**Kick-off: folding six-rotor crop-spraying drone, 16 L**

A rental firm supplies farms and contractors with spraying equipment by the day. It wants a six-rotor spray drone that folds for transport. Its customers are not careful: units get dropped into pickups, landed hard and put away wet. We plan 2,000 a year. This is a middle-priced product, and worn or broken parts must be replaceable in the firm's own workshop.

**What it must do**
- Carry 16 L (16 kg) of spray liquid.
- Spray 1.2 to 1.7 L/min, adjustable in flight, over a swath of at least 4 m.
- Fly for 10 minutes (0.17 h) on one battery, starting with a full tank.
- Draw 4.4 kW in loaded hover.
- Lift at least twice its loaded weight, for gusts and quick stops.
- Weigh 21 kg empty, with its battery.

**What it must fit**
- The firm's battery: 12 cells, 44.4 V, 22 Ah, 210 x 184 x 76 mm, 6.1 kg. We may fit our own plugs to its leads.
- A transport space of 1,250 x 1,100 mm, 700 mm high, folded and with the battery in place.

**How it is used**
- One person opens it without tools in three minutes.
- Between flights, the tank is refilled and the battery changed within two minutes, also without tools.
- It lands on rough ground. Take a level landing at twice the loaded weight as the design case.
- It works in its own spray, in dust and sun, with farm chemicals on every surface. Protection is IP64.

Materials, processes and suppliers are open. Please report any target you can't reach, with the size of the gap, before we commit to tools.

# The design

**What the loads come to**

My mass estimate is 23.4 kg empty and 39.4 kg loaded, still to be weighed. That gives three cases:

- Hover: 39.4 x 9.81 / 6 = 64 N per rotor.
- Full thrust: 150 N per rotor, or 900 / 387 = 2.3 times the loaded weight.
- Landing at twice the weight: 2 x 387 / 4 = 194 N per leg at an even share. With a full tank the front legs take somewhat more, as the liquid's centre lies forward of the legs' middle.

**Rotors as large as the ring allows**

| Choice | Taken | Alternative, and why it loses |
|---|---|---|
| Propeller | 762 mm | 610 mm needs about 25 % more hover power, since ideal power goes with 1/diameter. 813 mm leaves 2 mm between tips |
| Fold | Level, all arms anticlockwise | Downward: 435 mm of arm plus a 46 mm pod exceeds the 461 mm arm height. In alternate directions, neighbours cross at one height |
| Arm lock | Threaded sleeve round the joint | A side latch takes 65 N m across a 35 mm tube, about 1.9 kN on one catch |
| Battery | On the tank, out at the tail | On the canopy it covers the electronics |

The rotors stand 815 mm from the centre and from their neighbours, so their tips pass 53 mm apart. Each arm folds 113 degrees about a pivot 380 mm out. A clip on the next hinge catches the 35 mm tube in a 30 mm mouth. A folded pod lies in the next arm's way until it has swung out about 22 degrees, so the arms are opened a little in turn.

**Arms that lock by hand**

The inner tube is an octagon, 36 mm across flats with a 1.5 mm wall. At the face of its outer clamp, full thrust gives 150 N x 650 mm = 97.5 N m. Over a section modulus of about 1,720 mm³ that is 57 MPa, well below the 240 MPa or so at which 6061-T6 yields.

The outer tube is 35 x 1 mm. Taking the whole moment at the pivot, 150 N x 435 mm = 65 N m over 883 mm³ is 74 MPa.

The outer tube swings into a U-shaped tongue. A pad on the tube completes the barrel, and the sleeve screws over both. Cones at each end of the thread pull out the play. The sleeve travels 60 mm, and an O-ring drags on the tube so that it can't shake loose.

**Motors and blades**

| | Needed | Available |
|---|---|---|
| Hover torque | 2.25 N m at about 2,700 rpm | 3 N m rated |
| Full-thrust torque | 5.2 N m at 4,200 rpm | 6 N m peak |
| Thrust on the lower bearing | 150 N | About 2.5 kN dynamic rating (6901) |

The motors drive directly, so there is no gearing to keep clean. Full thrust takes 5.2 / 0.0955 = 54 A per motor, or 327 A in all. The battery connectors are rated at 200 A, and at 400 A for 30 s.

A 61 g blade, centred about 170 mm out, pulls 2.0 kN at 4,200 rpm. On the eye's 110 mm² beside its bush that is 18 MPa. Fatigue and the notches at the bush and the cored slot aren't in that sum, and have to be worked out before release. The 6 mm pin is held at both ends, by hub and cap.

The speed controller is potted onto the pod's cover, whose 20 fins stand in the open air.

**Liquid, battery and legs**

The tank sits between the legs with the battery strapped on top, so both heavy items lie near the centre. Two channels stiffen the tank's top and give room to thread the straps. Each is broken by a 30 mm bridge, or air would stay trapped behind it during filling.

A pump rated at 5 L/min and 3.5 bar feeds a nozzle under each rotor. Six 110-0075 tips pass about 1.0 L/min at 1 bar and 1.9 L/min at 3.5 bar.

The legs lean out 20 degrees. At the seat's mouth, 194 N x 137 mm = 26.6 N m over 296 mm³ gives 90 MPa in an 18 x 1.5 mm tube; 7075-T6 yields at about 500 MPa. The tank's brackets also tie the legs together at half height.

The outlet elbow hangs 53 mm above the ground, where a stone could break it and spill farm chemicals. A guard of 1.5 mm sheet therefore runs under it from foot to foot, 37 mm above the ground, held by four of the tees' screws. If a stone bears on its middle with one leg's share, 194 N x 501 mm / 4 = 24.3 N m over about 190 mm³ is 128 MPa, below the 160 MPa at which 5052-H32 yields. The guard then gives about 4 mm of the 14 mm between it and the elbow. It also ties the feet, which puts up to 194 N x tan 20° = 71 N on each of those screws.

**Pieces and processes at 2,000 a year**

| Pieces | Material | Process and what it asks |
|---|---|---|
| Plates, battery tray | Aluminium 7075-T6 | Routed from 2 mm sheet; rounded inside corners |
| Outer tubes, legs, skids, nozzle rods | Aluminium 7075-T6 | Sawn and drilled, the rods also slotted; constant section |
| Inner tubes, lock sleeves | Aluminium 6061-T6 | Extruded; the sleeve is then turned |
| Root clamps and caps | Aluminium 6061-T6 | Milled from plate |
| Pump bracket, elbow guard | Aluminium 5052-H32 | Cut from 2 mm and 1.5 mm sheet, then bent; reliefs where the guard's bends meet |
| Pods, hubs, leg seats, tank brackets | Aluminium A380 | Die cast with draft; bores and seats machined |
| Hinges, blades, tees | PA6-GF30 | Injection moulded; hinge holes drilled, blade eyes reamed |
| Arm clips | PA6 | Moulded flat; its jaws must spring |
| Canopy, lower shell | ABS | Injection moulded, painted |
| Tank | HDPE | Rotation moulded; 3.5 mm wall, necks spin-welded on |
| Collars, bungs | EPDM | Compression moulded |
| Bell caps, rotor cans, shafts | Aluminium 6061-T6, mild steel, stainless steel 303 | Turned; shaft seats ground |
| Distribution board | FR4 | Etched, with six heavy copper layers |

Blow moulding the tank would need a dearer tool than this volume supports. Moulded tanks vary in size, so the tray and pump bracket have slots that point at the middle of their bolt patterns.

Carbon laminate was the alternative for the plates and tubes of 7075-T6. They weigh about 2.5 kg, so it would save 2.5 x (1 − 1.6/2.8) = 1.1 kg. I keep aluminium because a middle-priced rental machine gets dented, and a workshop can saw and drill replacements.

Stators, magnets, controllers, bearings, pump, nozzles, connectors, hose fittings and flight electronics are bought.

**Wires inside, hoses outside**

Each arm's power lead and command pair run inside the tubes and bend at the hinge. Rubber bungs close the tube and the pod round them. Spray hoses run under the arms on cable ties, where a leak shows. The pump's leads go down the left rear leg, clear of the battery's way out. Plus and minus battery plugs differ in gender and nose size, so they can't be crossed.

**Building and repairing it**

Clamps, posts, lower shell, leg seats and distribution board go onto the bottom plate. Inner arms, legs, tank, skids, elbow guard and antenna masts follow. Finished outer arms are then pinned on and their leads plugged in. Top plate, centre plate, electronics and canopy close the body; hoses, propellers and battery come last.

Two bolts free a pair of blades, and four screws open a pod. Changing a controller or a whole outer arm is slower: its plug is fitted with the top plate off.

**Check against the brief**

| Target | Verdict |
|---|---|
| 16 L | Estimated 16.2 L to the brim; to be tested |
| 1.2 to 1.7 L/min | Met by calculation: 1.0 to 1.9 L/min |
| 4 m swath | To be tested |
| Twice the loaded weight | 2.3 by torque, but not shown by voltage: twice the weight takes about 3,900 rpm, or 39 V at 100 rpm per volt before losses. The battery's sag and the motors' resistance have to be worked in; if 44.4 V is too little, the motors need a faster winding. Thrust to be tested |
| 21 kg empty | Missed: 23.4 kg, without the sleeve switches. Carbon alone would not close the gap. Will the firm accept at least 2.4 kg more, or pay for carbon and a search for the other 1.3 kg or more? |
| 4.4 kW in loaded hover | Likely missed: 6 x 2.25 N m x 282 rad/s / 0.8 = 4.76 kW. The pump and electronics take up to 3.5 A x 44.4 V = 0.16 kW more, so 4.92 kW in all. At 21 kg empty the rotors would take 4.76 x (37 / 39.4)^1.5 = 4.33 kW, and the whole up to 4.49 kW. So a lighter machine may also need more efficient blades or motors, and its draw must still be measured |
| 10 minutes | 80 % of the battery's 977 Wh is 782 Wh. At 4.92 kW that lasts 9.5 minutes with the tank kept full. Spraying 1.2 L/min, the mean weight over 10 minutes is 33.4 kg and the draw about 3.9 kW, which gives 12 minutes; to be tested |
| Battery | Fits the 246 x 192 mm tray |
| Folded size | Met: about 1,092 x 975 x 598 mm |
| Opening and turn-round times | No tools needed; to be timed |
| Landing at twice the weight | Legs met by calculation, with strength left for the front pair's larger share; bottom plate, seats, tank brackets, tees and elbow guard to be tested |
| IP64 | Missed at the motors, the rest to be tested. The motors are open below the bell, so dust gets in, and rely on coated windings. Closing them would take their cooling air; will the firm accept them open? |
| Farm chemicals, sun, drops into pickups | Not shown. Solvents in some sprays crack ABS and swell EPDM, so we need the firm's list of chemicals to settle both materials; then soak, sun and drop tests |
| Middle price | Not costed |

**What stays open, and what to watch**

- The bottom plate is only 2 mm thick where the legs push on it. It relies on the tank and the elbow guard to stop the legs from spreading. How much of each leg's 26.6 N m still reaches it must be calculated; if too much, it needs a doubler at the seats.
- The moulded hinge carries 65 N m. Its stress is still to be calculated, and it needs a fatigue test.
- Nothing warns the pilot of a loose lock sleeve, so it belongs on the pre-flight list. As an arm could fold in flight, a sealed switch at each hinge must also keep all motors from starting until its sleeve is home; this adds wiring in the arms.
- A stone that carries over a quarter more than one leg's share can bend the elbow guard for good, and one that carries much more can push it up against the elbow. A break would spill farm chemicals, so guard and elbow belong on the pre-flight list too.
- The motor feeds have no fuses, since a blown one would drop the aircraft. Each controller limits its own current, but can't stop a short in its lead, which bends at the hinge. The battery's protection must be shown to trip before that lead burns.
- Rotors are balanced by hand, and blades are paired by weight. A replacement blade needs the same care.

**Open points**

The model below doesn't have these yet:

- Sleeve switches: missed, and no release without them. Their seat at the hinge, the way of their wires past the fold and the bungs, and the controller's start lock have to be worked out.
- Lighter parts and closed motors: only if the firm wants them, but its answers are needed before we commit to tools.

design.py (build123d, millimetres) builds the pieces and their assembly, and ends with product, the parts list, where each made piece names the folder of its shop programs. Its other words: bodies: what moves as one, the first standing still; joins: how the copies of a body hold; joints: a tree, each at 0 in the pose drawn; stops: copies that meet at the end of a range; cables: drawn only; order: each copy with the way it comes from, and how far; show: about six seconds of the product at work; limbs: a latch, tab or flap that bends as part of its piece; carries: the load of its use; yearly: how many are made in a year; spec: the ratings, loads, sizes and flows of such a product; drives: what moves each axis; tools: tool points with their payload; balances: it walks, flies, swims or balances. Part 1 of 4:

FILE: design.py
"""Six-rotor folding spray drone with a 16 L tank, standing folded for transport. The nose and the filler are at +x."""

import math
from functools import cache

from build123d import *


# Layout. Heights of body and arm pieces count from the arms' centre lines.
ARM_Z = 461
ARMS = [30, 90, 150, 210, 270, 330]
ANTICLOCKWISE = [1, 3, 5]  # the arms whose rotors turn that way, seen from above
PIVOT_X, PIVOT_Y, FOLD = 380, 29, 113
OUTER_REACH = 435  # from the pivot to the rotor's axis
DRAFT, LEAD_IN = 1.5, 0.5
PITCH = {3: 0.5, 4: 0.7, 6: 1}
CLEAR = {3: 3.4, 4: 4.5, 6: 6.6}

# Shells
SEAM, SHELL_WALL, SHELL_DRAFT, SHELL_BLEND, LAP = -4, 2.4, 2, 2.5, 2.5
SHELL_FACE = 181  # from the centre to the faces that the arms leave by
SHELL_NOSE, SHELL_TAIL, SHELL_WAIST = (187, 28), (-195, 6), (58, 153)
FACE_WIDTHS = (32, 46, 35)  # a corner arm's face toward the end and toward the side, and half a side arm's face
CROWN_X, CROWN_Z, CROWN_R = -10, 67, 680
CHANNEL = (29, 44, 3)  # half its floor, half its rim, depth
UPPER_STEP = dict(top=52, radius=900, slope=0.7, runs=[[(-200, 72), (-105, 66), (-41, 69)], [(-41, 69), (14, 96)], [(14, 96), (85, 80), (200, 84)]])
LOWER_STEP = dict(top=34, radius=1500, slope=0.8, runs=[[(-200, 92), (-82, 110), (-8, 146)], [(-8, 146), (64, 120), (200, 108)]])
NOTCH_W, NOTCH_H, NOTCH_R = 48, 41, 6
COLLAR_W, COLLAR_H, COLLAR_T = 57, 46, 3
FLOOR_OPENING = (182, 268)
CANOPY_SCREW_Z, CANOPY_TAB = 2.6, (12, 4.2, 8.5)  # width, thickness and top of the tabs that take them
SEAM_STRIP, SEAM_GAP = 2, 1.5  # the foam strip in the canopy's rebate, free and squeezed
FLOOR_TAPE, SHELL_SPACER = (3, 0.8), (3.2, 6, 3)  # the foam tape under the bottom plate, and the sleeves that set its squeeze
COLLAR_SQUEEZE = 0.35  # into the shells and onto the tube

# Plates and root clamps
PLATE_T, PLATE_GAP, PLATE_INSET, BOTTOM_INSET = 2, 44, 12, 7.5
HATCH_R, HATCH_GAP, POST_R = 82, 1, 75
CLAMP_AT, CLAMP_T, CLAMP_W = (105, 160), 10, 66
CLAMP_POST, CLAMP_BOLT, CLAMP_SPLIT, CLAMP_EAR, CLAMP_WALL = 29.3, 22, 3, 18, 3.5
POST_THREAD, CLAMP_THREAD, LIMIT_X = 9, 11.5, 88.5
HATCH_SLOTS, HATCH_SLOT = [(-52, 0), (52, 0)], (12, 36)
CABLE_PORTS, CABLE_PORT_D = [(-128, 0), (128, 0)], 25
TAIL_LEADS, NOSE_LEADS = [(2, 2, 5), (4, -3, 2.5), (-3, -3, 2.5)], [(0, 4, 3), (0, -4, 3), (4, 0, 3)]  # x, y and diameter in each port
CAMERA_BOLTS = [(160, -12), (160, 12)]
CONTROLLER_PAD = (66, 42, 3, 3)

# Distribution board
BOARD_FLAT, BOARD_CORNER, BOARD_T, BOARD_LIFT, BOARD_POST_R = 62, 69, 2, 10, 61
BOARD_POSTS = [60, 120, 240, 300]
SOCKET_X, SOCKET, SOCKET_PIN_X, SOCKET_PINS = 38, (27, 21, 10.5), 40.6, 10.9  # AMASS XT90PW
MAIN_PADS, MAIN_D, MAIN_HOLE, MAIN_PORT_D = [(0, -11), (0, 11)], 8.5, 5.5, 36  # 6 AWG leads
OUTLET_X, LOOM_X, COMMAND_R, PUMP_COMMAND_X = 44, -18, 31, -56  # XT30 outlets, and JST PH headers for the commands

# Inner arm
INNER_AF, INNER_CORNER, INNER_R, INNER_WALL, INNER_FROM, INNER_TO = 36, 8, 3, 1.5, 90, 356
RIVET_X, RIVET_HOLE, RIVET_HEAD = (316, 346), 4.1, 8.4
RIVET_SUNK = 0.5  # the lug's rivet lies under the sleeve's way
TIE_X, TIE_U, SOCKET_TIE_X = 237, 255, (325, 333)
LEAD_D, PAIR_D, BOND = 8, 2.5, 0.1  # the arm's lead, its command pair, and the glue line round the tubes
BUNG_AT, BUNG_L, BUNG_WALL, BUNG_SQUEEZE, BUNG_SLIT = 91, 8, 2.5, 0.4, 1.2  # a bung clips round its finished lead, and the squeeze shuts its slit

# Hinge
SOCKET_FROM, SOCKET_WALL, FORK_TO, FORK_H, FORK_Y, SLOT_FROM, TONGUE_TO = 306, 3, 388, 25.5, 38, 372, 437
TONGUE_R, TONGUE_LIP, HINGE_PLAY = 21, 7, 0.1
CONE_L, CONE_RISE, SHOULDER_R, SHOULDER_TO = 5, 1, 24, 22  # two cones, one at each end of the thread, by which the sleeve shuts tongue and pad on the tube
THREAD_FROM, THREAD_TURNS, THREAD_LEAD, THREAD_H, THREAD_CREST = 23, 3, 6, 1.5, 3
KNUCKLE_R, KNUCKLE_H, PIVOT_HOLE, LUG_SLOTS = 6.5, 17.3, 4.1, (-11, -3.7, 3.7, 11)
PAD_H, PAD_TO, PLUG_TO, WEB_TO, LUG_FROM, PAD_RIVETS = 14.5, 56.5, 10, 14, -4, (47,)
WEB_H, RAMP_FROM, RAMP_R = 17, 8, 28  # the knuckle's two outer ribs carry the arm while its sleeve is off, and the slots' floors run out on the shoulder without a step
CLIP_AT, CLIP_H, CLIP_T, CLIP_BACK, CLIP_LUG, CLIP_WALL, CLIP_MOUTH = (378, -30), 12, 14, 4.5, 4, 4, 30
CLIP_CELLS, CLIP_CELL, CLIP_NECK = 4, 10.5, 9  # the jaws spring from a narrow neck, and let the tube go at 20 N when damp and 30 N when dry
SLEEVE_D, SLEEVE_L, SLEEVE_LIP, SLEEVE_AT, SLEEVE_TRAVEL, SLEEVE_PLAY = 52, 45, 5, 78, 60, 0.2
SLEEVE_CORD, SLEEVE_GLAND = 1.5, (2, 1.2)  # an O-ring in the lip drags on the tube, so that the sleeve can't shake loose
FLUTES, FLUTE_W, FLUTE_DEPTH = 16, 4.5, 1

# Outer arm
TUBE_D, TUBE_WALL, TUBE_FROM = 35, 1, 2
POD_R, POD_TOP, POD_BOTTOM, POD_WALL = 46, 9, -11, 3
POD_SOCKET = (-93, -50, -47)  # its mouth, its floor and its back
POD_SOCKET_R, POD_BORE, POD_EAR, POD_EAR_Z, POD_SLIT = 20.5, TUBE_D + 0.1, (20, 26.5), (-9, 9), 1.5
POD_BOLTS = [(x, y) for x in (-87.5, -78.5) for y in (-21.5, 21.5)]  # close to the socket's wall, and tightened to 0.6 N m
POD_KEY_X, POD_KEY_Z, POD_KEY_HOLE = -74, 23.5, 4.1  # the screw whose tip stands in the tube: it sets the rotor upright and keeps the pod on
LAMP_X, LAMP_R, LAMP_TOP, LAMP_PORT = (-61, -48), 25, -11, (-23, -3, 2.5)
POD_WINDOW, POD_LEADS = (23, 12), [(-2.5, -1, LEAD_D), (5.5, -1, PAIR_D)]  # the XT90 plug passes the window
COVER_BOLT_R, COVER_THREAD, COVER_H, COVER_WALL, GASKET_T = 40, 9, 9, 2.5, 1
COVER_LAND, GASKET_HOLE = (5.2, 0.8), 5.4  # four lands stop the cover with its gasket squeezed by a fifth
COVER_DISH, COVER_FINS, FIN_R, FIN_H, FIN_T = (33, 34), 24, (22, 34, 44.5), 12.5, (1.6, 2.3)  # the cover is the controller's heat sink
PHASE_HOLE, PHASE_D, PHASE_PITCH = (34, 0, 14), 3, 4
ESC, ESC_BLOCK, PHASE_PLUG, PHASE_PLUG_AT = (52, 44, 11), (-16, -5, -9, 9), (18, 12, 8), (6, -6)  # the potted controller, its lead's block and its motor plug

# Motor, inside
BEARING_D, BEARING_OD, BEARING_W, BEARING_Z = 12, 24, 6, (9.5, 29)  # 6901
STATOR_D, STATOR_BORE, STATOR_Z, STATOR_H, STATOR_SLOTS, POST_TOP = 81, 30, 16, 18, 36, 37
AIR_GAP, MAGNET_T, POLES = 0.5, 2.5, 42
BELL_D, CAN_WALL, CAN_Z, BELL_TOP, BELL_T, BELL_BOSS = 90, 1.5, (10.5, 40), 45, 3, (40, 38.5)
SHAFT_END, SHAFT_HEAD, SHIM_T, PRESS, GLUE_LINE = 5, (16, 2.5), 2, 0.03, 0.03
SHAFT_GROOVE, SHAFT_CLIP_T, BORE_GROOVE = (11.5, 1.1), 1, (25.2, 1.3)  # DIN 471 and DIN 472
JOURNAL_D = BEARING_D - 0.01  # g6: the inner rings slide on it, so that the wave washer can move them
PILOT_PLAY, PRELOAD_GAP = 0.03, 0.8  # off the shaft's head, which centres the hub; the room for the wave washer that preloads the bearings
VANES, VANE_T, VANE_CORNER, SLINGER_R = 8, 2, 5.5, 18  # under the bell: a fan, and a skirt that throws water off the upper bearing

# Propeller
HUB_SQUARE, HUB_T, HUB_FOOT, HUB_END_R, HUB_WAIST = 22, 6, 4.5, 11, 14
BLADE_PIN, CAP_BOLT, CAP_T, CAP_THREAD = 39, 23.5, 4, 12
PIN_D, PIN_L, PIN_Z, PIN_POCKET, SPRING_GAP = 6, 20, 0.5, (6.05, 3.2), 0.6  # hardened pins, borne by both hub and cap, and the room for a wave washer under each blade
BUSH_D, BUSH_PLAY = 8, 0.04  # a steel-backed bush 6 x 8 x 10 in each eye
ROOT_R, ROOT_T, WASHER_T, BLADE_L, STOW = 9.5, 10, 0.5, 342, 93
BLADE_Z = BELL_TOP + HUB_T + SPRING_GAP + WASHER_T + ROOT_T / 2
CAP_Z = BLADE_Z + ROOT_T / 2 + WASHER_T
BLADE_ROWS = [  # along the span: leading edge, trailing edge, thickness, that of the trailing edge, camber in per cent, twist. A rotor lifts 60 N at 2600 rpm and 150 N at 4200
    (4, 8.4, -8.4, 5.8, 4.5, 0, 0), (14, 12, -12.5, 5.8, 4, 0, 1), (26, 14, -18, 5.7, 2.2, 2, 9), (44, 17.5, -29, 5.2, 1.1, 4, 16), (68, 20.5, -38, 4.7, 1, 5, 18), (100, 21.5, -39, 4.3, 1, 6, 15.5),
    (145, 20.5, -35, 3.9, 1, 6, 13), (195, 18.5, -29.5, 3.5, 0.9, 6, 10.5), (245, 16, -23.5, 3, 0.9, 6, 9), (295, 13, -16.5, 2.5, 0.9, 6, 8), (346, 9, -9.5, 2, 0.9, 5, 7)]
EYE_CORE = (6.9, 2, 6)  # place, width and length of the slot that cores the eye out where it carries least
HOLDER_T, HOLDER_BORE, HOLDER_AT = 18, TUBE_D - 2, [152, 150, 162, 156, 176, 172]
HOLDER_EDGE = [(0, 76), (56, 81), (60, 28), (37, -22), (20, -22)]
HOLDER_THROAT, HOLDER_WINDOW = (12.7, -10.7), (4, 48, 32, 60.5)  # the foam grips the tube, and presses on both blades

# Nozzles
ROOT_D, ROOT_L, ROD_SEAT = 22, 55, 25
ROOT_FLANGE, ROOT_BOLT, ROOT_PLATE_BORE, ROOT_PLATE_T = (40, 3.5), 15, 23, 1
ROD_D, ROD_WALL, ROD_L, ROD_SLOT = 16, 1, 158, (7, 24, 46)
ROD_GRIP, ROD_CATCH = 0.8, (4, 12)  # the root is stretched over the rod, and two pips catch in its cross hole
COVER_Z = POD_BOTTOM - COVER_LAND[1]
ROOT_Z = COVER_Z - COVER_H
ROD_Z = ROOT_Z - ROOT_L + ROD_SEAT

# Landing gear
LEG_D, LEG_WALL, LEG_X, LEG_LEAN = 18, 1.5, 65, 20
SKID_Y, SKID_END, PAD_D, PAD_BORE, PAD_L = 266, 238, 42, 16.5, 152
SKID_Z = PAD_D / 2
LEG_TOP = (ARM_Z - PLATE_GAP / 2 - PLATE_T - SKID_Z) / math.cos(math.radians(LEG_LEAN))  # along the leg, from the skid to the bottom plate
LEG_FROM, SEAT_FLOOR, SEAT_L, SEAT_FLANGE, SEAT_BOLTS, SEAT_PIN = 17.5, 9, 42, (44, 30, 6), (32, 19), 30
FITTING_WALL, TEE_HALF, TEE_H, TEE_EAR, TEE_BOLT, SPLIT = 3, 18, 40, 3.5, (15.5, 33), 0.25
TEE_SUNK = (13, 5.5)  # the sunk screw between skid and leg, and its seats
SKID_HOLE = 4  # for a pip in each half of a tee
PLUG_SEAT_AT, PLUG_D, PLUG_BORES, PLUG_BOLT, PLUG_SLEEVE = 365, 14, (9, 30), 15.5, 13
PLUG_BAND = (16, 5)  # shut in between the seat's halves
CONTACT_D, CONTACT_L, PLUG_NOSES = 8, 12, (12, 11)  # plus and minus differ in gender and in the size of their noses
LEG_TIES_AT = (335, 372)  # they keep the pump's leads out of the battery's way
GUARD_W, GUARD_T, GUARD_Z, GUARD_BEND, GUARD_RIM = 90, 1.5, 37, 2, (15, 240)  # the elbow guard; its rims' height and half their length
GUARD_WINDOW, GUARD_WINDOWS = (60, 75), (-177.5, -92.5, 92.5, 177.5)  # none under the elbow

# Tank, in heights above the floor. A ring: height, tail, nose, half the width, size of its corners.
TANK_WALL, TANK_R, TOWER_R, TANK_TOP, TANK_CHANNEL = 3.5, 14, 9, 256, 5
TANK_RINGS = [(108, -134, 196, 114, 0.68), (156, -204, 262, 159, 1), (240, -212, 280, 163, 1), (TANK_TOP, -198, 266, 149, 0.9)]
FILLER_X, FILLER_D, FILLER_Z = 266, 80, (288, 308)
TOWER_RINGS = [(168, 150, 280, 44, 0.2), (244, 150, 309, 58, 0.24), (FILLER_Z[0], 210, 318, 52, 0.24)]
OUTLET_D, OUTLET_Z, NECK_RIM, NECK_PITCH = 40, 90, 6, 3
LEDGE_Z, LEDGE_Y, LEDGE_W, TANK_BOLT_Y = 208, 118, 48, 138
PUMP_LEDGE, PUMP_BOLTS = (188, -132, 96), [(x, y) for x in (-182, -152) for y in (-26, 26)]
TRAY, TRAY_BOLTS, TRAY_LIFT = (246, 192), [(x, y) for x in (-114, 114) for y in (-70, 70)], 5
TANK_SLOT = (8, 4.8)  # for the M4 screws of tray and pump bracket: the moulded tank's inserts lie within 1 % of their places
AIR_BRIDGE = 30  # across the middle of each channel, so that the air under the top reaches the filler
INSERT_L, INSERT_HOLE = {3: 4, 4: 8, 6: 10}, {3: 4, 4: 5.6, 6: 8}
BRACKET_H, BRACKET_T, BRACKET_SLIT, BRACKET_EAR_T, BRACKET_BOLT = 20, 4, 2.5, 6, (-14, -14)  # its screw lies close to the leg, and is tightened to 0.6 N m
CAP_D, CAP_WALL, CAP_TOP, CAP_SKIRT, CAP_LOBES = 100, 2.5, 9, 18, 10
CAP_RELIEF, CAP_LAND, SEAL_T, SEAL_PLAY, STRAINER_D, GASKET_STRETCH = 5, 0.5, 2, 4.2, 71, 1.5
VENT_STEM, VENT_TOP, VENT_HOLES = 2.5, 7, (9.5, 2)
PORT_D, PORT_PITCH = 13.16, 1.337  # G1/4
PUMP_X, PUMP_Z, PUMP_FEET, PUMP_BRACKET = -216, 98, [(y, z) for y in (-32, 32) for z in (140, 172)], (2, 80, 130)
BATTERY, STRAP_X, STRAP_W, STRAP_T = (210, 184, 76), 55, 25, 1.5
BATTERY_PAD, BATTERY_PAD_Y = (200, 16, 2, 3), (-79, 0, 79)

# Antennas
MAST_X, MAST_CLAMP_L, MAST_WALL, MAST_BOLT, MAST_EAR, MAST_SQUARE, MAST_H, PUCK_D = 240, 30, 4, 25.5, 5, (20, 16), (78, 100), 62

UP, DOWN = (Align.CENTER, Align.CENTER, Align.MIN), (Align.CENTER, Align.CENTER, Align.MAX)
ALONG_X, ALONG_Y = (0, 90, 0), (-90, 0, 0)


def tan(degrees):
    return math.tan(math.radians(degrees))


def polar(radius, degrees, aside=0):
    c, s = math.cos(math.radians(degrees)), math.sin(math.radians(degrees))
    return radius * c - aside * s, radius * s + aside * c


def both_sides(half):
    """An outline from its half on the +y side."""
    return [*half, *((x, -y) for x, y in reversed(half) if y)]


def left_and_right(half):
    """An outline from its half on the +x side."""
    return [*half, *((-x, y) for x, y in reversed(half) if x)]


def anticlockwise(points):
    return points if sum(a[0] * b[1] - b[0] * a[1] for a, b in zip(points, [*points[1:], points[0]])) > 0 else points[::-1]


def inset(points, by):
    """A polygon with each side moved inward."""
    points, out = [Vector(p) for p in anticlockwise(points)], []
    for a, b, c in zip([points[-1], *points], points, [*points[1:], points[0]]):
        m, n = (Vector(0, 0, 1).cross(v).normalized() for v in (b - a, c - b))
        corner = b + (m + n) * (by / (1 + m.dot(n)))
        out.append((corner.X, corner.Y))
    return out


def octagon(across, corner):
    a, b = across / 2, across / 2 - corner
    return [(a, -b), (a, b), (b, a), (-b, a), (-a, b), (-a, -b), (-b, -a), (b, -a)]


def outline(points, plane=Plane.XY, radius=0):
    with BuildSketch(plane) as sketch:
        Polygon(*anticlockwise(points), align=None)
        if radius:
            fillet(sketch.vertices(), radius)
    return sketch.sketch


def revolved(points, axis=Axis.Z, mode=Mode.ADD):
    """Turns (radius, z) points about Z, or (x, radius) points about X."""
    return revolve(outline(points, Plane.XZ if axis == Axis.Z else Plane.XY), axis, mode=mode)


def drafted(points, levels, plane=Plane.XY, radius=0, mode=Mode.ADD):
    """A polygon lofted through (height, inset) levels."""
    return loft([outline(inset(points, by), plane.offset(z), radius and radius - by) for z, by in levels], ruled=True, mode=mode)


def peaked(low, high, angle=DRAFT):
    """Levels that are widest at the parting, which lies at 0."""
    return [(low, -low * tan(angle)), (0, 0), (high, high * tan(angle))]


def rectangle(x0, x1, y0, y1):
    return [(x0, y0), (x1, y0), (x1, y1), (x0, y1)]


def hole(d, depth):
    Cylinder(d / 2, depth, align=DOWN, mode=Mode.SUBTRACT)


def tapped(d, depth):
    """A blind thread, drilled three pitches deeper."""
    hole(d, depth)
    hole(d - PITCH[d], depth + 3 * PITCH[d])


def facing(origin, way):
    """A place whose z points out of a face."""
    return Location(Plane(origin, z_dir=way))


def ring(bore, outside, height):
    with BuildPart() as part:
        Cylinder(outside / 2, height, align=UP)
        Cylinder(bore / 2, height, align=UP, mode=Mode.SUBTRACT)
    return part.part


# ---------------------------------------------------------------- shells

END_WIDTH, SIDE_WIDTH, ARM_WIDTH = FACE_WIDTHS
SHELL = both_sides([SHELL_NOSE, polar(SHELL_FACE, 30, -END_WIDTH), polar(SHELL_FACE, 30, SIDE_WIDTH), SHELL_WAIST, (ARM_WIDTH, SHELL_FACE), (-ARM_WIDTH, SHELL_FACE),
                    (-SHELL_WAIST[0], SHELL_WAIST[1]), polar(SHELL_FACE, 150, -SIDE_WIDTH), polar(SHELL_FACE, 150, END_WIDTH), SHELL_TAIL])
PLATE_UNDER = -PLATE_GAP / 2 - PLATE_T
SHELL_BOTTOM = PLATE_UNDER - SHELL_SPACER[2]
SHELL_FLOOR = SHELL_BOTTOM + SHELL_WALL
NOTCH = left_and_right([(NOTCH_W / 2 - NOTCH_R, -NOTCH_H / 2), (NOTCH_W / 2 - 0.5, NOTCH_R - NOTCH_H / 2), (NOTCH_W / 2, SEAM),  # the opening for a collar, widest at the seam
                        (NOTCH_W / 2 - 0.5, NOTCH_H / 2 - NOTCH_R), (NOTCH_W / 2 - NOTCH_R, NOTCH_H / 2)])


def shell_level(z, by=0):
    return z, by + abs(z - SEAM) * tan(SHELL_DRAFT)


def canopy_screws():
    """Each screw's place on the canopy's outer face, square to that face."""
    places = []
    for side, share in ((2, 0.68), (6, 0.32), (8, 0.5), (10, 0.5), (12, 0.68), (16, 0.32)):
        a, b = Vector(SHELL[side]), Vector(SHELL[side + 1])
        out = (b - a).cross(Vector(0, 0, 1)).normalized()
        at = a + (b - a) * share - out * shell_level(CANOPY_SCREW_Z)[1] + Vector(0, 0, CANOPY_SCREW_Z)
        places.append(Location(Plane(at, x_dir=b - a, z_dir=out + Vector(0, 0, tan(SHELL_DRAFT)))))
    return places


def crown_height(x, y):
    return CROWN_Z - ((x - CROWN_X) ** 2 + y * y) / (2 * CROWN_R)


def terrace_height(step, x):
    return step["top"] - (x - CROWN_X) ** 2 / (2 * step["radius"])


def step_cut(step, above, wall):
    """What is taken off the canopy's side, outside one of its stepped edges."""
    base, shift = 10, wall * 1.1 * math.hypot(1, step["slope"])
    runs = [[(x, y - shift + (above(x, y) - base) * step["slope"]) for x, y in run] for run in step["runs"]]
    with BuildPart() as cut:
        with BuildSketch(Plane.XY.offset(base)):
            with BuildLine():
                for run in runs:
                    ThreePointArc(*run) if len(run) == 3 else Line(*run)
                Polyline(runs[-1][-1], (runs[-1][-1][0], 280), (runs[0][0][0], 280), runs[0][0])
            make_face()
        extrude(amount=70 * math.hypot(1, step["slope"]), dir=Vector(0, -step["slope"], 1).normalized())
        with Locations((CROWN_X, 0, step["top"] - step["radius"])):
            Cylinder(step["radius"] - wall, 700, rotation=ALONG_Y, mode=Mode.SUBTRACT)
    return cut.part


@cache
def canopy_body(wall=0):
    """The canopy as a solid, or with a wall, the room under it."""
    floor, rim, depth = CHANNEL
    radius, centre = CROWN_R - wall, CROWN_Z - CROWN_R

    def on_crown(y, down=0):
        return y, centre + math.sqrt((radius - down) ** 2 - y * y)

    with BuildPart() as body:
        with BuildSketch(Plane.YZ.offset(CROWN_X)):
            with BuildLine():
                ThreePointArc(on_crown(-floor, depth), on_crown(0, depth), on_crown(floor, depth))
                for s in (-1, 1):
                    Line(on_crown(s * floor, depth), on_crown(s * rim))
                    ThreePointArc(on_crown(s * rim), on_crown(s * 120), on_crown(s * 200))
                Polyline(on_crown(200), (200, -200), (-200, -200), on_crown(-200))
            make_face()
        section = body.pending_faces.pop().rotate(Axis((CROWN_X, 0, centre), (0, 1, 0)), -25)
        revolve(section, Axis((CROWN_X, 0, centre), (0, 1, 0)), 50)
        drafted(SHELL, [(SEAM - wall, wall - wall * tan(SHELL_DRAFT)), shell_level(CROWN_Z + 5, wall)], mode=Mode.INTERSECT)
        for step, above in ((UPPER_STEP, crown_height), (LOWER_STEP, lambda x, y: terrace_height(UPPER_STEP, x))):
            cut = step_cut(step, above, wall)
            add([cut, cut.mirror(Plane.XZ)], mode=Mode.SUBTRACT)
        if not wall:
            fillet(body.edges() - body.edges().group_by(Axis.Z)[0], SHELL_BLEND)
    return body.part


def arm_notches():
    with BuildPart() as notch:
        extrude(outline(NOTCH, Plane.YZ.offset(SHELL_FACE - 8)), 12)
    return [Rot(0, 0, a) * notch.part for a in ARMS]


def make_canopy(drilled=True):
    with BuildPart() as canopy:
        add(canopy_body())
        add(canopy_body(SHELL_WALL), mode=Mode.SUBTRACT)
        drafted(SHELL, [(SEAM - 1, SHELL_WALL / 2), shell_level(SEAM + LAP + SEAM_GAP, SHELL_WALL / 2)], mode=Mode.SUBTRACT)  # the rebate that laps over the lower shell
        add(arm_notches(), mode=Mode.SUBTRACT)
        if drilled:
            with Locations(*canopy_screws()):
                hole(CLEAR[3], SHELL_WALL + 1)
    return canopy.part


def clamp_bolts(at=CLAMP_AT, aside=CLAMP_POST):
    return [polar(x, a, y) for a in ARMS for x in at for y in (-aside, aside)]


SHELL_BOLTS = clamp_bolts(CLAMP_AT[1:])


def make_lower_shell(drilled=True):
    width, thick, top = CANOPY_TAB
    with BuildPart() as shell:
        drafted(SHELL, [shell_level(SHELL_BOTTOM), shell_level(SEAM)])
        fillet(shell.edges() - shell.edges().group_by(Axis.Z)[-1], SHELL_BLEND)
        drafted(SHELL, [(SEAM, SHELL_WALL / 2 + 0.2), shell_level(SEAM + LAP, SHELL_WALL / 2 + 0.2)])
        drafted(SHELL, [shell_level(SHELL_FLOOR, SHELL_WALL + 0.2), (SEAM + LAP + 1, SHELL_WALL + 0.1)], mode=Mode.SUBTRACT)
        for place in canopy_screws():  # tabs for the canopy's inserts
            level = Plane((place.position.X, place.position.Y, 0), x_dir=-Plane(place).x_dir)  # its y points outward
            rise, seam = top - SEAM, shell_level(CANOPY_SCREW_Z)[1] - SHELL_WALL
            rows = [(SHELL_FLOOR - 1, width / 2 + 0.4, seam - thick - 0.3, seam - 0.1), (SEAM, width / 2, seam - thick, seam), (top, width / 2 - 0.2, seam - thick + 0.15, seam - rise * tan(SHELL_DRAFT))]
            loft([outline(rectangle(-half, half, back, front), level.offset(z)) for z, half, back, front in rows], ruled=True)
        add(arm_notches(), mode=Mode.SUBTRACT)
        with BuildSketch(Plane.XY.offset(SHELL_FLOOR)):  # the leg seats pass here, inside the floor's tape
            RectangleRounded(*FLOOR_OPENING, 3)
            add(outline(inset(SHELL, BOTTOM_INSET + FLOOR_TAPE[0] + 0.5)), mode=Mode.INTERSECT)
        extrude(amount=-SHELL_WALL, mode=Mode.SUBTRACT)
        with Locations((0, 0, SHELL_FLOOR)):
            with Locations(*SHELL_BOLTS, *CAMERA_BOLTS):
                hole(SHELL_SPACER[1] + 0.4, SHELL_WALL)
            with Locations(*[p for p in clamp_bolts(CLAMP_AT[:1]) if abs(p[0]) > FLOOR_OPENING[0] / 2]):
                hole(9, SHELL_WALL)
            with Locations(*CABLE_PORTS):
                hole(CABLE_PORT_D + 8, SHELL_WALL)
        if drilled:
            with Locations(*canopy_screws()):
                hole(INSERT_HOLE[3], SHELL_WALL + thick + 2)
    return shell.part


def make_arm_collar():
    near = -SHELL_WALL - 0.6
    with BuildPart() as collar:
        for start, length in ((0, COLLAR_T), (near, -2)):
            with BuildSketch(Plane.YZ.offset(start)):
                RectangleRounded(COLLAR_W, COLLAR_H - 2 * (length < 0), 7)
            extrude(amount=length)
        fillet(collar.faces().sort_by(Axis.X)[-1].edges(), 2)
        extrude(outline(inset(NOTCH, -COLLAR_SQUEEZE), Plane.YZ), near)
        extrude(Plane.YZ * tube_section(COLLAR_SQUEEZE), 10, both=True, mode=Mode.SUBTRACT)
    return collar.part


# ---------------------------------------------------------------- tank

def tank_ring(z, tail, nose, half, corner):
    back, front = 48 * corner, 100 * corner
    return [(x, y, z) for x, y in both_sides([(nose, half - front), (nose - front * 1.3, half), (tail + back, half), (tail, half - back)])]


def tank_block(rings, radius, wall):
    """Flat facets from ring to ring, with rounded edges."""
    rings = [tank_ring(*r) for r in rings]
    facets = [rings[0][::-1], rings[-1], *([low[k - 1], low[k], high[k], high[k - 1]] for low, high in zip(rings, rings[1:]) for k in range(len(low)))]
    with BuildPart() as block:
        add(Solid(Shell([Face(Wire.make_polygon(corners)) for corners in facets])))
        if wall:
            offset(amount=-wall, kind=Kind.INTERSECTION)
        fillet(block.edges(), radius - wall)
    return block.part


TANK_BOLTS = [(x, y) for x in (-LEG_X, LEG_X) for y in (-TANK_BOLT_Y, TANK_BOLT_Y)]
TANK_FLOOR = TANK_RINGS[0][0]
TANK_MOUTHS = [(Pos(FILLER_X, 0, FILLER_Z[0]), FILLER_D - NECK_RIM), (facing((0, 0, TANK_FLOOR), (0, 0, -1)), OUTLET_D - NECK_RIM)]
TANK_INSERTS = [(TANK_BOLTS, LEDGE_Z, 6, 1), (PUMP_BOLTS, PUMP_LEDGE[0], 4, 1), (TRAY_BOLTS, TANK_TOP, 4, -1)]  # places, height, thread, the way into the tank


@cache
def tank_body(wall=0):
    """The tank as a solid, or with a wall, what it holds."""
    with BuildPart() as body:
        add([tank_block(TANK_RINGS, TANK_R, wall), tank_block(TOWER_RINGS, TOWER_R, wall)])
        if wall:
            fillet([edge for edge in body.edges(Select.NEW) if edge.center().Z > TOWER_RINGS[0][0]], wall)
        ledges = [(rectangle(x - LEDGE_W / 2, x + LEDGE_W / 2, *sorted((math.copysign(LEDGE_Y, y), 2 * y))), LEDGE_Z) for x, y in TANK_BOLTS]
        for plan, z in [*ledges, (rectangle(-300, PUMP_LEDGE[1], -PUMP_LEDGE[2] / 2, PUMP_LEDGE[2] / 2), PUMP_LEDGE[0])]:
            with BuildPart(mode=Mode.SUBTRACT) as recess:
                drafted(plan, [(z - 140, -wall - 143 * tan(4)), (z + wall, -wall - (3 - wall) * tan(4))])
                fillet(recess.edges() - recess.edges().group_by(Axis.Z)[0], 6 + wall)
            fillet(body.edges(Select.NEW), 6 - wall)
        for x in (-STRAP_X, STRAP_X):  # two channels stiffen the top and let the battery's straps through
            half, depth = STRAP_W / 2 + 2 + wall * 0.4, TANK_CHANNEL + wall
            for side in (-1, 1):
                floor = rectangle(x - half, x + half, side * (AIR_BRIDGE / 2 - wall * 0.4), side * 200)
                drafted(floor, [(TANK_TOP - depth, 0), (TANK_TOP - depth + 20, -20)], mode=Mode.SUBTRACT)
        for places, z, d, way in TANK_INSERTS:  # closed pockets, formed over pins of the mould, take the heat-set inserts
            with BuildPart(mode=Mode.SUBTRACT) as pins:
                with Locations(*[facing((x, y, z), (0, 0, way)) for x, y in places]):
                    Cylinder(INSERT_HOLE[d] / 2 + wall, INSERT_L[d] + 2 + wall, align=UP)
                if wall:
                    fillet(pins.edges().filter_by(GeomType.CIRCLE).group_by(Axis.Z)[-1 if way > 0 else 0], wall)
    return body.part


def make_tank():
    with BuildPart() as tank:
        add(tank_body())
        add(tank_body(TANK_WALL), mode=Mode.SUBTRACT)
        for place, d in TANK_MOUTHS:  # sawn out after moulding, for the two spin-welded necks
            with Locations(place):
                hole(d, TANK_WALL + 1)
    return tank.part


def tank_slots(places):
    """Slots that point at the middle of their pattern, about which the tank shrinks and swells."""
    middle = sum(map(Vector, places), Vector()) / len(places)
    with BuildSketch() as slots:
        for x, y in places:
            with Locations((x, y)):
                SlotOverall(*TANK_SLOT, rotation=math.degrees(math.atan2(y - middle.Y, x - middle.X)))
    return slots.sketch


# ---------------------------------------------------------------- blades

def camber_line(y, lead, trail, camber, twist):
    """The height of a section's middle."""
    return y * tan(twist) + camber / 25 * (lead - y) * (y - trail) / (lead - trail)


def blade_section(x, lead, trail, thick, edge, camber, twist, hand):
    """A round-nosed aerofoil, thickest at a third of its chord."""
    points = []
    for u in (k / 6 for k in range(-6, 7)):
        y, half = lead - (lead - trail) * u * u, (1.3 * thick - 0.8 * edge) * u * (1 - u * u) + edge / 2 * u
        points.append(Vector(x, hand * y, camber_line(y, lead, trail, camber, twist) + half))
    return Face(Wire([Edge.make_spline(points, parameters=list(range(len(points)))), Edge.make_line(points[-1], points[0])]))


def blade(hand, reamed=True):
    with BuildPart() as part:
        loft([blade_section(*row, hand) for row in BLADE_ROWS])
        with BuildSketch(Plane.XY.offset(-10)):
            with Locations((BLADE_L, 0)):
                Rectangle(40, 60)
            with Locations((BLADE_L - 20, 0)):
                RectangleRounded(40, 27, 12, mode=Mode.SUBTRACT)
        extrude(amount=20, mode=Mode.SUBTRACT)
        Cylinder(ROOT_R, ROOT_T)
        Cylinder(BUSH_D / 2 - 0.1 * (not reamed), ROOT_T, mode=Mode.SUBTRACT)
        with BuildSketch():
            with Locations((EYE_CORE[0], 0)):
                SlotOverall(EYE_CORE[2], EYE_CORE[1], rotation=90)
        extrude(amount=ROOT_T / 2, both=True, taper=-1, mode=Mode.SUBTRACT)
    return part.part


def make_anticlockwise_blade():
    return blade(1)


def make_clockwise_blade():
    return blade(-1)


# ---------------------------------------------------------------- plates and root clamps

def leg_place(x, side):
    """On a skid's axis, with z up the leg and y toward the middle. The right-hand legs have side -1."""
    return Pos(x, side * SKID_Y, SKID_Z) * Rot(0, 0, 90 + 90 * side) * Rot(-LEG_LEAN, 0, 0)


LEG_HEAD_Y = SKID_Y - LEG_TOP * math.sin(math.radians(LEG_LEAN))
LEG_FEET = [(x, side) for side in (-1, 1) for x in (-LEG_X, LEG_X)]
SEAT_HOLES = [(x, y) for x in (-SEAT_BOLTS[0] / 2, SEAT_BOLTS[0] / 2) for y in (-SEAT_BOLTS[1] / 2, SEAT_BOLTS[1] / 2)]
LEG_BOLTS = [(x + dx, side * LEG_HEAD_Y + dy) for x, side in LEG_FEET for dx, dy in SEAT_HOLES]
POSTS = [polar(POST_R, a - 30) for a in ARMS]
BOARD_HOLES = [polar(BOARD_POST_R, a) for a in BOARD_POSTS]
LIMITS = [polar(LIMIT_X, a) for a in ARMS]
TOP_EDGE, BOTTOM_EDGE = inset(SHELL, PLATE_INSET), inset(SHELL, BOTTOM_INSET)
HATCH = [polar(HATCH_R, 30 * k) for k in range(12)]
BOTTOM_HOLES = {CLEAR[3]: [*clamp_bolts(), *POSTS, *BOARD_HOLES, *LIMITS, *CAMERA_BOLTS], CLEAR[4]: LEG_BOLTS, CABLE_PORT_D: CABLE_PORTS, MAIN_PORT_D: [(0, 0)]}
TOP_HOLES = {CLEAR[3]: clamp_bolts(), 4: clamp_bolts(aside=CLAMP_BOLT), 6.5: [polar(CLAMP_AT[0], a) for a in ARMS], CABLE_PORT_D: CABLE_PORTS}


def plate(edge, radius, holes, windows=()):
    with BuildPart() as part:
        with BuildSketch():
            add(outline(edge, radius=radius))
            for d, places in holes.items():
                with Locations(*places):
                    Circle(d / 2, mode=Mode.SUBTRACT)
            for window in windows:
                add(window, mode=Mode.SUBTRACT)
        extrude(amount=PLATE_T)
    return part.part


def make_bottom_plate():
    return plate(BOTTOM_EDGE, 3.5, BOTTOM_HOLES)


def make_top_plate():
    return plate(TOP_EDGE, 5, TOP_HOLES, [outline(inset(HATCH, -HATCH_GAP), radius=5 + HATCH_GAP)])


def make_centre_plate():
    w, h = HATCH_SLOT
    return plate(HATCH, 5, {CLEAR[3]: POSTS}, [outline(rectangle(x - w / 2, x + w / 2, y - h / 2, y + h / 2), radius=4) for x, y in HATCH_SLOTS])


def make_battery_tray():
    x, y, notch = TRAY[0] / 2, TRAY[1] / 2, STRAP_W / 2 + 4
    quarter = [(x, y), (STRAP_X + notch + 6, y), (STRAP_X + notch, BATTERY[1] / 2), (STRAP_X - notch, BATTERY[1] / 2), (STRAP_X - notch - 6, y)]
    windows = [outline(rectangle(a - 22, a + 22, b - 30, b + 30), radius=8) for a in (-68, 0, 68) for b in (-40, 40)]
    return plate(both_sides(left_and_right(quarter)), 4, {}, [*windows, tank_slots(TRAY_BOLTS)])


TUBE_HALF, TUBE_FLAT = INNER_AF / 2, INNER_AF / 2 - INNER_CORNER
CLAMP_INSIDE = CLAMP_BOLT + 3.8
CLAMP_SECTION = left_and_right([(CLAMP_W / 2, -PLATE_GAP / 2), (CLAMP_W / 2, PLATE_GAP / 2), (CLAMP_INSIDE, PLATE_GAP / 2), (CLAMP_INSIDE, CLAMP_SPLIT), (TUBE_HALF, CLAMP_SPLIT),
                                (TUBE_HALF, -TUBE_FLAT), (TUBE_FLAT, -TUBE_HALF)])
CAP_SECTION = left_and_right([(TUBE_FLAT + 1, TUBE_HALF + CLAMP_WALL), (TUBE_HALF, CLAMP_EAR), (CLAMP_INSIDE - 0.3, CLAMP_EAR), (CLAMP_INSIDE - 0.3, CLAMP_SPLIT + 2.2),
                              (CLAMP_INSIDE - 1.5, CLAMP_SPLIT + 1), (TUBE_HALF, CLAMP_SPLIT + 1), (TUBE_HALF, TUBE_FLAT), (TUBE_FLAT, TUBE_HALF)])


def clamp_profile(points):
    """Inside corners are as round as the tube's; outside ones are just broken."""
    points = [Vector(p) for p in anticlockwise(points)]
    with BuildSketch() as section:
        Polygon(*points, align=None)
        for a, b, c in zip([points[-1], *points], points, [*points[1:], points[0]]):
            fillet(section.vertices().sort_by_distance(b)[0], INNER_R if (b - a).cross(c - b).Z < 0 else 0.5)
    return section.sketch


def make_root_clamp():
    with BuildPart() as clamp:
        extrude(Plane.YZ * clamp_profile(CLAMP_SECTION), CLAMP_T / 2, both=True)
        with Locations(*[facing((0, y, s * PLATE_GAP / 2), (0, 0, s)) for y in (-CLAMP_POST, CLAMP_POST) for s in (-1, 1)]):
            tapped(3, POST_THREAD)
        with Locations((0, -CLAMP_BOLT, CLAMP_SPLIT), (0, CLAMP_BOLT, CLAMP_SPLIT)):
            tapped(3, CLAMP_THREAD)
    return clamp.part


def make_clamp_cap():
    with BuildPart() as cap:
        extrude(Plane.YZ * clamp_profile(CAP_SECTION), CLAMP_T / 2, both=True)
        with Locations((0, -CLAMP_BOLT, CLAMP_EAR), (0, CLAMP_BOLT, CLAMP_EAR)):
            hole(CLEAR[3], CLAMP_EAR)
        with Locations((0, 0, TUBE_HALF + CLAMP_WALL)):
            hole(3, CLAMP_WALL)  # for the screw that keeps the tube from pulling out
    return cap.part


BOARD_EDGE = [polar(BOARD_FLAT, a, s * BOARD_CORNER * 0.44) for a in ARMS for s in (-1, 1)]


def make_distribution_board():
    with BuildPart() as board:
        extrude(outline(BOARD_EDGE), BOARD_T)
        with Locations(*[(x, y, BOARD_T) for x, y in BOARD_HOLES]):
            hole(3.2, BOARD_T)
        with Locations(*[(x, y, BOARD_T) for x, y in MAIN_PADS]):
            hole(MAIN_HOLE, BOARD_T)
        with Locations(*[(*polar(SOCKET_PIN_X, a, s * SOCKET_PINS / 2), BOARD_T) for a in ARMS for s in (-1, 1)]):
            hole(3.8, BOARD_T)
    return board.part


# ---------------------------------------------------------------- arms

SIDE_FACE = Plane((0, 0, 0), x_dir=(1, 0, 0), z_dir=(0, 1, 0))
RIVET_WAYS = [(0, 0, 1), (0, 1, 0), (0, 0, -1), (0, -1, 0)]


def rivet_places(across):
    return [facing(Vector(x, 0, 0) + Vector(way) * across / 2, way) for x in RIVET_X for way in RIVET_WAYS]


def tube_section(by=0):
    return outline(inset(octagon(INNER_AF, INNER_CORNER), by), radius=INNER_R - by)


def make_inner_tube():
    with BuildPart() as tube:
        with BuildSketch(Plane.YZ.offset(INNER_FROM)):
            add(tube_section())
            add(tube_section(INNER_WALL), mode=Mode.SUBTRACT)
        extrude(amount=INNER_TO - INNER_FROM)
        with Locations(*rivet_places(INNER_AF)):
            hole(RIVET_HOLE, INNER_WALL)
        with Locations((CLAMP_AT[0], 0, TUBE_HALF)):
            hole(CLEAR[3], INNER_WALL)
    return tube.part


BUNG_LEADS = [(0, BOARD_LIFT - PLATE_GAP / 2 + BOARD_T + SOCKET[2] / 2, LEAD_D), (6, 3, PAIR_D)]


def lead_holes(leads, plane):
    """Through a rubber piece: two coordinates in the plane and a diameter for each lead."""
    for u, v, d in leads:
        with Locations(plane * Pos(u, v)):
            Cylinder(d / 2, 200, mode=Mode.SUBTRACT)


def lead_slit(leads, plane):
    """From the first lead, through the second, to the edge."""
    (u, v, _), (u2, v2, _) = leads
    with Locations(plane * Pos(u, v) * Rot(0, 0, math.degrees(math.atan2(v2 - v, u2 - u)))):
        Box(40, BUNG_SLIT, 200, align=(Align.MIN, Align.CENTER, Align.CENTER), mode=Mode.SUBTRACT)


def make_tube_bung():
    """Keeps the spray that gets in at the hinge out of the body."""
    with BuildPart() as bung:
        extrude(Plane.YZ * tube_section(INNER_WALL - BUNG_SQUEEZE), BUNG_L)
        with BuildSketch(Plane.YZ.offset(BUNG_L)):
            add(outline(inset(octagon(INNER_AF, INNER_CORNER), INNER_WALL - BUNG_SQUEEZE + BUNG_WALL), radius=1))
        extrude(amount=BUNG_WALL - BUNG_L, mode=Mode.SUBTRACT)
        lead_holes(BUNG_LEADS, Plane.YZ)
        lead_slit(BUNG_LEADS, Plane.YZ)
    return bung.part


TUBE_TO = OUTER_REACH + POD_SOCKET[1]
TUBE_HOLES = [*((facing((u, TUBE_D / 2, 0), (0, 1, 0)), RIVET_HOLE) for u in PAD_RIVETS), (Pos(OUTER_REACH + POD_KEY_X, 0, TUBE_D / 2), POD_KEY_HOLE)]


def make_outer_tube():
    r = TUBE_D / 2
    with BuildPart() as tube:
        revolved([(TUBE_FROM, r - TUBE_WALL), (TUBE_TO, r - TUBE_WALL), (TUBE_TO, r - LEAD_IN), (TUBE_TO - LEAD_IN, r), (TUBE_FROM, r)], Axis.X)
        for place, d in TUBE_HOLES:
            with Locations(place):
                hole(d, 3)
    return tube.part


def helix_ridge(start, turns, play):
    """The lock thread's ridge, along x from start; with play, the sleeve's groove for it."""
    root, crest = TONGUE_R - 0.5, TONGUE_R + THREAD_H + play
    narrow = THREAD_CREST / 2 + play
    wide = narrow + (crest - root) * tan(15)
    section = outline([(root, -wide), (crest, -narrow), (crest, narrow), (root, wide)], Plane.XZ).face()
    turn = Solid.sweep(section, Wire([Edge.make_helix(THREAD_LEAD, THREAD_LEAD, root)]), is_frenet=True)
    return [Pos(start + k * THREAD_LEAD, 0, 0) * Rot(0, 90, 0) * Rot(0, 0, 90) * turn for k in range(turns)]


@cache
def threaded_barrel():
    """The outside that the tongue and the lug's pad share, from the pivot outward."""
    end = TONGUE_TO - PIVOT_X
    shoulder = [(0, TONGUE_R - 1), (6, SHOULDER_R), (SHOULDER_TO - CONE_L, SHOULDER_R), (SHOULDER_TO, SHOULDER_R - CONE_RISE), (SHOULDER_TO + 0.4, TONGUE_R)]
    with BuildPart() as barrel:
        with Locations(Rot(180, 0, 0)):
            add(revolve(outline([(0, 0), *shoulder, (end - CONE_L, TONGUE_R), (end, TONGUE_R - CONE_RISE), (end + 1, 0)]), Axis.X, mode=Mode.PRIVATE).rotate(Axis.X, 200))
        add(helix_ridge(THREAD_FROM, THREAD_TURNS, 0))
    return barrel.part


def crowned(points, rise=0.3):
    """A section whose upright sides come to a slight ridge at the parting."""
    out = []
    for a, b in zip(points, [*points[1:], points[0]]):
        out += [(a[0] - math.copysign(rise, a[0]), a[1]), *([(a[0], 0)] if a[0] == b[0] else [])]
    return out


def hinge_socket(length=0):
    """The room that the inner tube and the lead take in the hinge root."""
    tube = octagon(INNER_AF, INNER_CORNER)
    with BuildPart() as room:
        drafted(tube, [(SOCKET_FROM - 1 - length, -BOND - (INNER_TO - SOCKET_FROM + 1 + length) * tan(0.55)), (INNER_TO, -BOND)], Plane.YZ)
        drafted(tube, [(INNER_TO, INNER_WALL), (SLOT_FROM + 1, INNER_WALL + 0.3)], Plane.YZ)
    return room.part


def hinge_slot(reach=60):
    """The room that the outer tube and its lug swing into."""
    r = TUBE_D / 2 + HINGE_PLAY
    with BuildPart() as room:
        with BuildSketch(Plane.YZ.offset(SLOT_FROM)):
            Circle(r)
            Polygon((0, -r), (reach, -r - reach * tan(0.5)), (reach, r + reach * tan(0.5)), (0, r), align=None)
        extrude(amount=TONGUE_TO - SLOT_FROM + 5)
    return room.part


@cache
def hinge_walls():
    """What the fork's pockets leave standing round the lead's way, the slot and the web."""
    r, back = TUBE_D / 2 + HINGE_PLAY + SOCKET_WALL, SLOT_FROM - SOCKET_WALL
    with BuildPart() as walls:
        extrude(outline(octagon(INNER_AF + SOCKET_WALL, INNER_CORNER + 0.5), Plane.YZ.offset(INNER_TO)), back - INNER_TO)
        extrude(outline(rectangle(TUBE_HALF, FORK_Y, -TUBE_HALF - 1, TUBE_HALF + 1), Plane.YZ.offset(INNER_TO)), back - INNER_TO)
        with BuildSketch(Plane.YZ.offset(back)):
            with Locations((FORK_Y / 2, 0)):
                SlotCenterToCenter(FORK_Y, 2 * r)
        extrude(amount=FORK_TO - back)
    return walls.part


def make_hinge_root(drilled=True):
    side = TUBE_HALF + SOCKET_WALL
    fork = [(INNER_TO - 1, -12), (INNER_TO + 16, -side), (FORK_TO, -side), (FORK_TO, FORK_Y - 9), (FORK_TO - 6, FORK_Y), (INNER_TO - 1, FORK_Y)]
    pockets = [[(358, 33), (358, 11.5), (361, 11.5), (367, 23)], [(363, 35.5), (380, 35.5), (375, 31), (374.5, 26), (368.5, 26), (363, 33)], [(364, 11.5), (385, 11.5), (385, 23), (370, 23)],
               [(358, 8.5), (358, -4), (385, 8.5)], [(358, -7.3), (358, -10.5), (372, -18), (385, -18), (385, 5.2)]]
    with BuildPart() as root:
        extrude(outline(crowned(octagon(2 * side, INNER_CORNER + 1.8)), Plane.YZ.offset(SOCKET_FROM)), SLOT_FROM - SOCKET_FROM)
        drafted(fork, peaked(-FORK_H, FORK_H, 1))
        with BuildPart(mode=Mode.ADD):
            with Locations((PIVOT_X, 0, 0)):
                add(threaded_barrel())
            extrude(outline([(TONGUE_LIP + 0.5, 0), (TONGUE_LIP, 30), (40, 30), (40, -30), (TONGUE_LIP, -30)], Plane.YZ.offset(PIVOT_X - 1)), 70, mode=Mode.SUBTRACT)
        for s in (-1, 1):  # the lugs of the arm clip
            with BuildSketch(Plane.XY.offset(s * CLIP_H)):
                with Locations((CLIP_AT[0], CLIP_AT[1] + 6)):
                    SlotOverall(24, 12, rotation=90)
            extrude(amount=s * CLIP_LUG, taper=1)
        add([hinge_socket(), hinge_slot()], mode=Mode.SUBTRACT)
        for s in (-1, 1):  # ribbed pockets in both cheeks of the fork
            for pocket in pockets:
                with BuildPart(mode=Mode.SUBTRACT):
                    drafted(pocket, [(s * 6, 0.3), (s * FORK_H, 0)])
                    add(hinge_walls(), mode=Mode.SUBTRACT)
        for z in (-13.5, -4.5, 4.5, 13.5):  # slots between the ribs of the web
            drafted(rectangle(INNER_TO - 2, SLOT_FROM - 3, -z - 3, -z + 3), [(side, 0.3), (FORK_Y + 1, 0)], SIDE_FACE, mode=Mode.SUBTRACT)
        with Locations(*[facing((PIVOT_X, PIVOT_Y, s * FORK_H), (0, 0, s)) for s in (-1, 1)]):  # cored, then drilled in line
            Cone(1.7, 1.9, 10, align=DOWN, mode=Mode.SUBTRACT)
        if drilled:
            with Locations(*rivet_places(2 * side + 1)):
                hole(RIVET_HOLE, 5)
            with Locations((PIVOT_X, PIVOT_Y, FORK_H)):
                hole(PIVOT_HOLE, 2 * FORK_H)
            with Locations((*CLIP_AT, FORK_H)):
                hole(CLEAR[4], 2 * FORK_H)
    return root.part


def lug_room(length=0):
    """The room that the outer tube and the lead take in the hinge lug."""
    r, bore, end = TUBE_D / 2, TUBE_D / 2 - TUBE_WALL - BOND, PAD_TO + 5 + length
    with BuildPart() as room:
        revolved([(LUG_FROM + 1, 0), (LUG_FROM + 1, bore - 3), (PLUG_TO, bore - 2.6), (PLUG_TO, bore - 0.15), (TUBE_FROM, bore), (TUBE_FROM, r + BOND), (end, r + BOND + (end - TUBE_FROM) * tan(0.5)), (end, 0)], Axis.X)
    return room.part


def lug_mouth(length=1):
    """The flare that the lead bends over."""
    r = TUBE_D / 2 - TUBE_WALL - BOND - 3
    with BuildPart() as mouth:
        revolved([(LUG_FROM + 1, 0), (LUG_FROM + 1, r), (LUG_FROM + 0.3, r + 0.3), (LUG_FROM - 0.3, r + 1), (LUG_FROM - length, r + 1.5), (LUG_FROM - length, 0)], Axis.X)
    return mouth.part


def lug_slots():
    """The slots between the knuckle's ribs."""
    with BuildPart() as slots:
        for z in LUG_SLOTS:
            drafted(rectangle(-KNUCKLE_R - 3, WEB_TO + 1, -z - 2, -z + 2), [(TONGUE_LIP + 2, 0.3), (PIVOT_Y + 40, -0.3)], SIDE_FACE)
    return slots.part

def make_hinge_lug(drilled=True):
    web = [(LUG_FROM, 8.5), (WEB_TO, 8.5), (WEB_TO, TONGUE_R - 0.5), (KNUCKLE_R - 1.5, PIVOT_Y + 3), (LUG_FROM, PIVOT_Y)]
    with BuildPart() as lug:
        add(threaded_barrel())
        extrude(outline(rectangle(TUBE_FROM, PAD_TO, 0, 30), Plane.XY), PAD_H, both=True, taper=1, mode=Mode.INTERSECT)
        revolved([(LUG_FROM - 0.3, 0), (LUG_FROM, TUBE_D / 2 - 0.5), (LUG_FROM + 1.8, TUBE_D / 2), (TUBE_FROM + 0.5, TUBE_D / 2), (TUBE_FROM + 0.5, TUBE_D / 2 - 0.5), (PLUG_TO, TUBE_D / 2 - 0.5), (PLUG_TO, 0)], Axis.X)
        drafted(web, peaked(-WEB_H, WEB_H, 1))
        tip = KNUCKLE_R - KNUCKLE_H * tan(1)
        with Locations((0, PIVOT_Y)):
            add(revolve(outline(both_sides([(0, KNUCKLE_H), (tip - LEAD_IN, KNUCKLE_H), (tip, KNUCKLE_H - LEAD_IN), (KNUCKLE_R, 0)]), Plane.XZ), Axis.Z, mode=Mode.PRIVATE))
        with BuildPart(mode=Mode.SUBTRACT):
            add(lug_slots())
            revolved([(LUG_FROM - 8, 0), (LUG_FROM - 8, TUBE_D / 2), (-1, TUBE_D / 2), (-0.8, TONGUE_R), (RAMP_FROM, TONGUE_R), (WEB_TO + 2, RAMP_R), (WEB_TO + 2, 0)], Axis.X, Mode.SUBTRACT)
        add([lug_room(), lug_mouth()], mode=Mode.SUBTRACT)
        if drilled:
            with Locations((0, PIVOT_Y, KNUCKLE_H)):
                hole(PIVOT_HOLE, 2 * KNUCKLE_H)
            with Locations(*[facing((u, TONGUE_R, 0), (0, 1, 0)) for u in PAD_RIVETS]):
                hole(RIVET_HOLE, 5)
                hole(RIVET_HEAD, RIVET_SUNK)
                with Locations((0, 0, -RIVET_SUNK)):
                    Cone(0, RIVET_HEAD / 2, RIVET_HEAD / 2 * tan(31), align=DOWN, mode=Mode.SUBTRACT)
    return lug.part


def sleeve_section():
    """The fluted outline of the drawn profile."""
    half, r = math.degrees(FLUTE_W / SLEEVE_D), SLEEVE_D / 2
    land = 360 / FLUTES - 2 * half
    return [polar(r - down, 360 / FLUTES * k + a) for k in range(FLUTES) for a, down in ((-half, 0), (-half * 0.6, FLUTE_DEPTH), (half * 0.6, FLUTE_DEPTH), (half, 0), (half + land / 2, 0))]


SLEEVE_LOCKED = SLEEVE_AT - SLEEVE_TRAVEL
SLEEVE_THREAD, SLEEVE_RELIEF = 24, 10  # where its thread ends, and the length of the run-out behind it
SLEEVE_RELIEF_R, SLEEVE_BORE = TONGUE_R + THREAD_H + 0.5, TUBE_D + 0.2
GLAND_AT, GLAND_R = SLEEVE_L - SLEEVE_LIP / 2, TUBE_D / 2 + SLEEVE_GLAND[1]
SLEEVE_NOSE = [(SLEEVE_L - back, SLEEVE_D / 2 - down) for back, down in ((7, 0), (5.5, 1.5), (1.5, 1.5), (0, 3))]
CONE_SLOPE, TAKE_UP, SLEEVE_EDGE = CONE_RISE / CONE_L, 1, 1  # the sleeve can run on so far past where its cones first bear
MOUTH_TO, CONE_FROM, LIP_FROM = SHOULDER_TO - SLEEVE_LOCKED + TAKE_UP, TONGUE_TO - PIVOT_X - CONE_L - SLEEVE_LOCKED, SLEEVE_L - SLEEVE_LIP
MOUTH_R, THREAD_CORE = SHOULDER_R - CONE_RISE - TAKE_UP * CONE_SLOPE, TONGUE_R + SLEEVE_PLAY
SLEEVE_INSIDE = [(0, MOUTH_R + MOUTH_TO * CONE_SLOPE), (MOUTH_TO, MOUTH_R), (MOUTH_TO + MOUTH_R - THREAD_CORE, THREAD_CORE), (CONE_FROM, THREAD_CORE), (CONE_FROM, TONGUE_R),
                 (LIP_FROM, TONGUE_R - (LIP_FROM - CONE_FROM) * CONE_SLOPE), (LIP_FROM, SLEEVE_BORE / 2 + LEAD_IN), (LIP_FROM + LEAD_IN, SLEEVE_BORE / 2), (SLEEVE_L, SLEEVE_BORE / 2)]


def make_lock_sleeve():
    r = SLEEVE_D / 2
    with BuildPart() as sleeve:
        extrude(outline(sleeve_section(), Plane.YZ), SLEEVE_L)
        revolved([(0, r - SLEEVE_EDGE), (0, r + 1), (SLEEVE_EDGE + 1, r + 1)], Axis.X, Mode.SUBTRACT)
        revolved([(SLEEVE_NOSE[0][0], r + 1), *SLEEVE_NOSE, (SLEEVE_L, r + 1)], Axis.X, Mode.SUBTRACT)
        revolved([(0, 0), *SLEEVE_INSIDE, (SLEEVE_L, 0)], Axis.X, Mode.SUBTRACT)
        revolved(rectangle(SLEEVE_THREAD, SLEEVE_THREAD + SLEEVE_RELIEF, 0, SLEEVE_RELIEF_R), Axis.X, Mode.SUBTRACT)
        revolved(rectangle(GLAND_AT - SLEEVE_GLAND[0] / 2, GLAND_AT + SLEEVE_GLAND[0] / 2, 0, GLAND_R), Axis.X, Mode.SUBTRACT)
        for turn in helix_ridge(THREAD_FROM - SLEEVE_LOCKED - 2 * THREAD_LEAD, 6, SLEEVE_PLAY):
            add(turn, mode=Mode.SUBTRACT)
    return sleeve.part


OUTER = Pos(PIVOT_X, PIVOT_Y) * Rot(0, 0, FOLD) * Pos(0, -PIVOT_Y)  # the folded outer arm, seen from its inner arm
CLIP_SEEN = ((Rot(0, 0, -60) * OUTER).inverse() * Pos(*CLIP_AT)).position  # a clip's bolt, seen from the tube that it catches
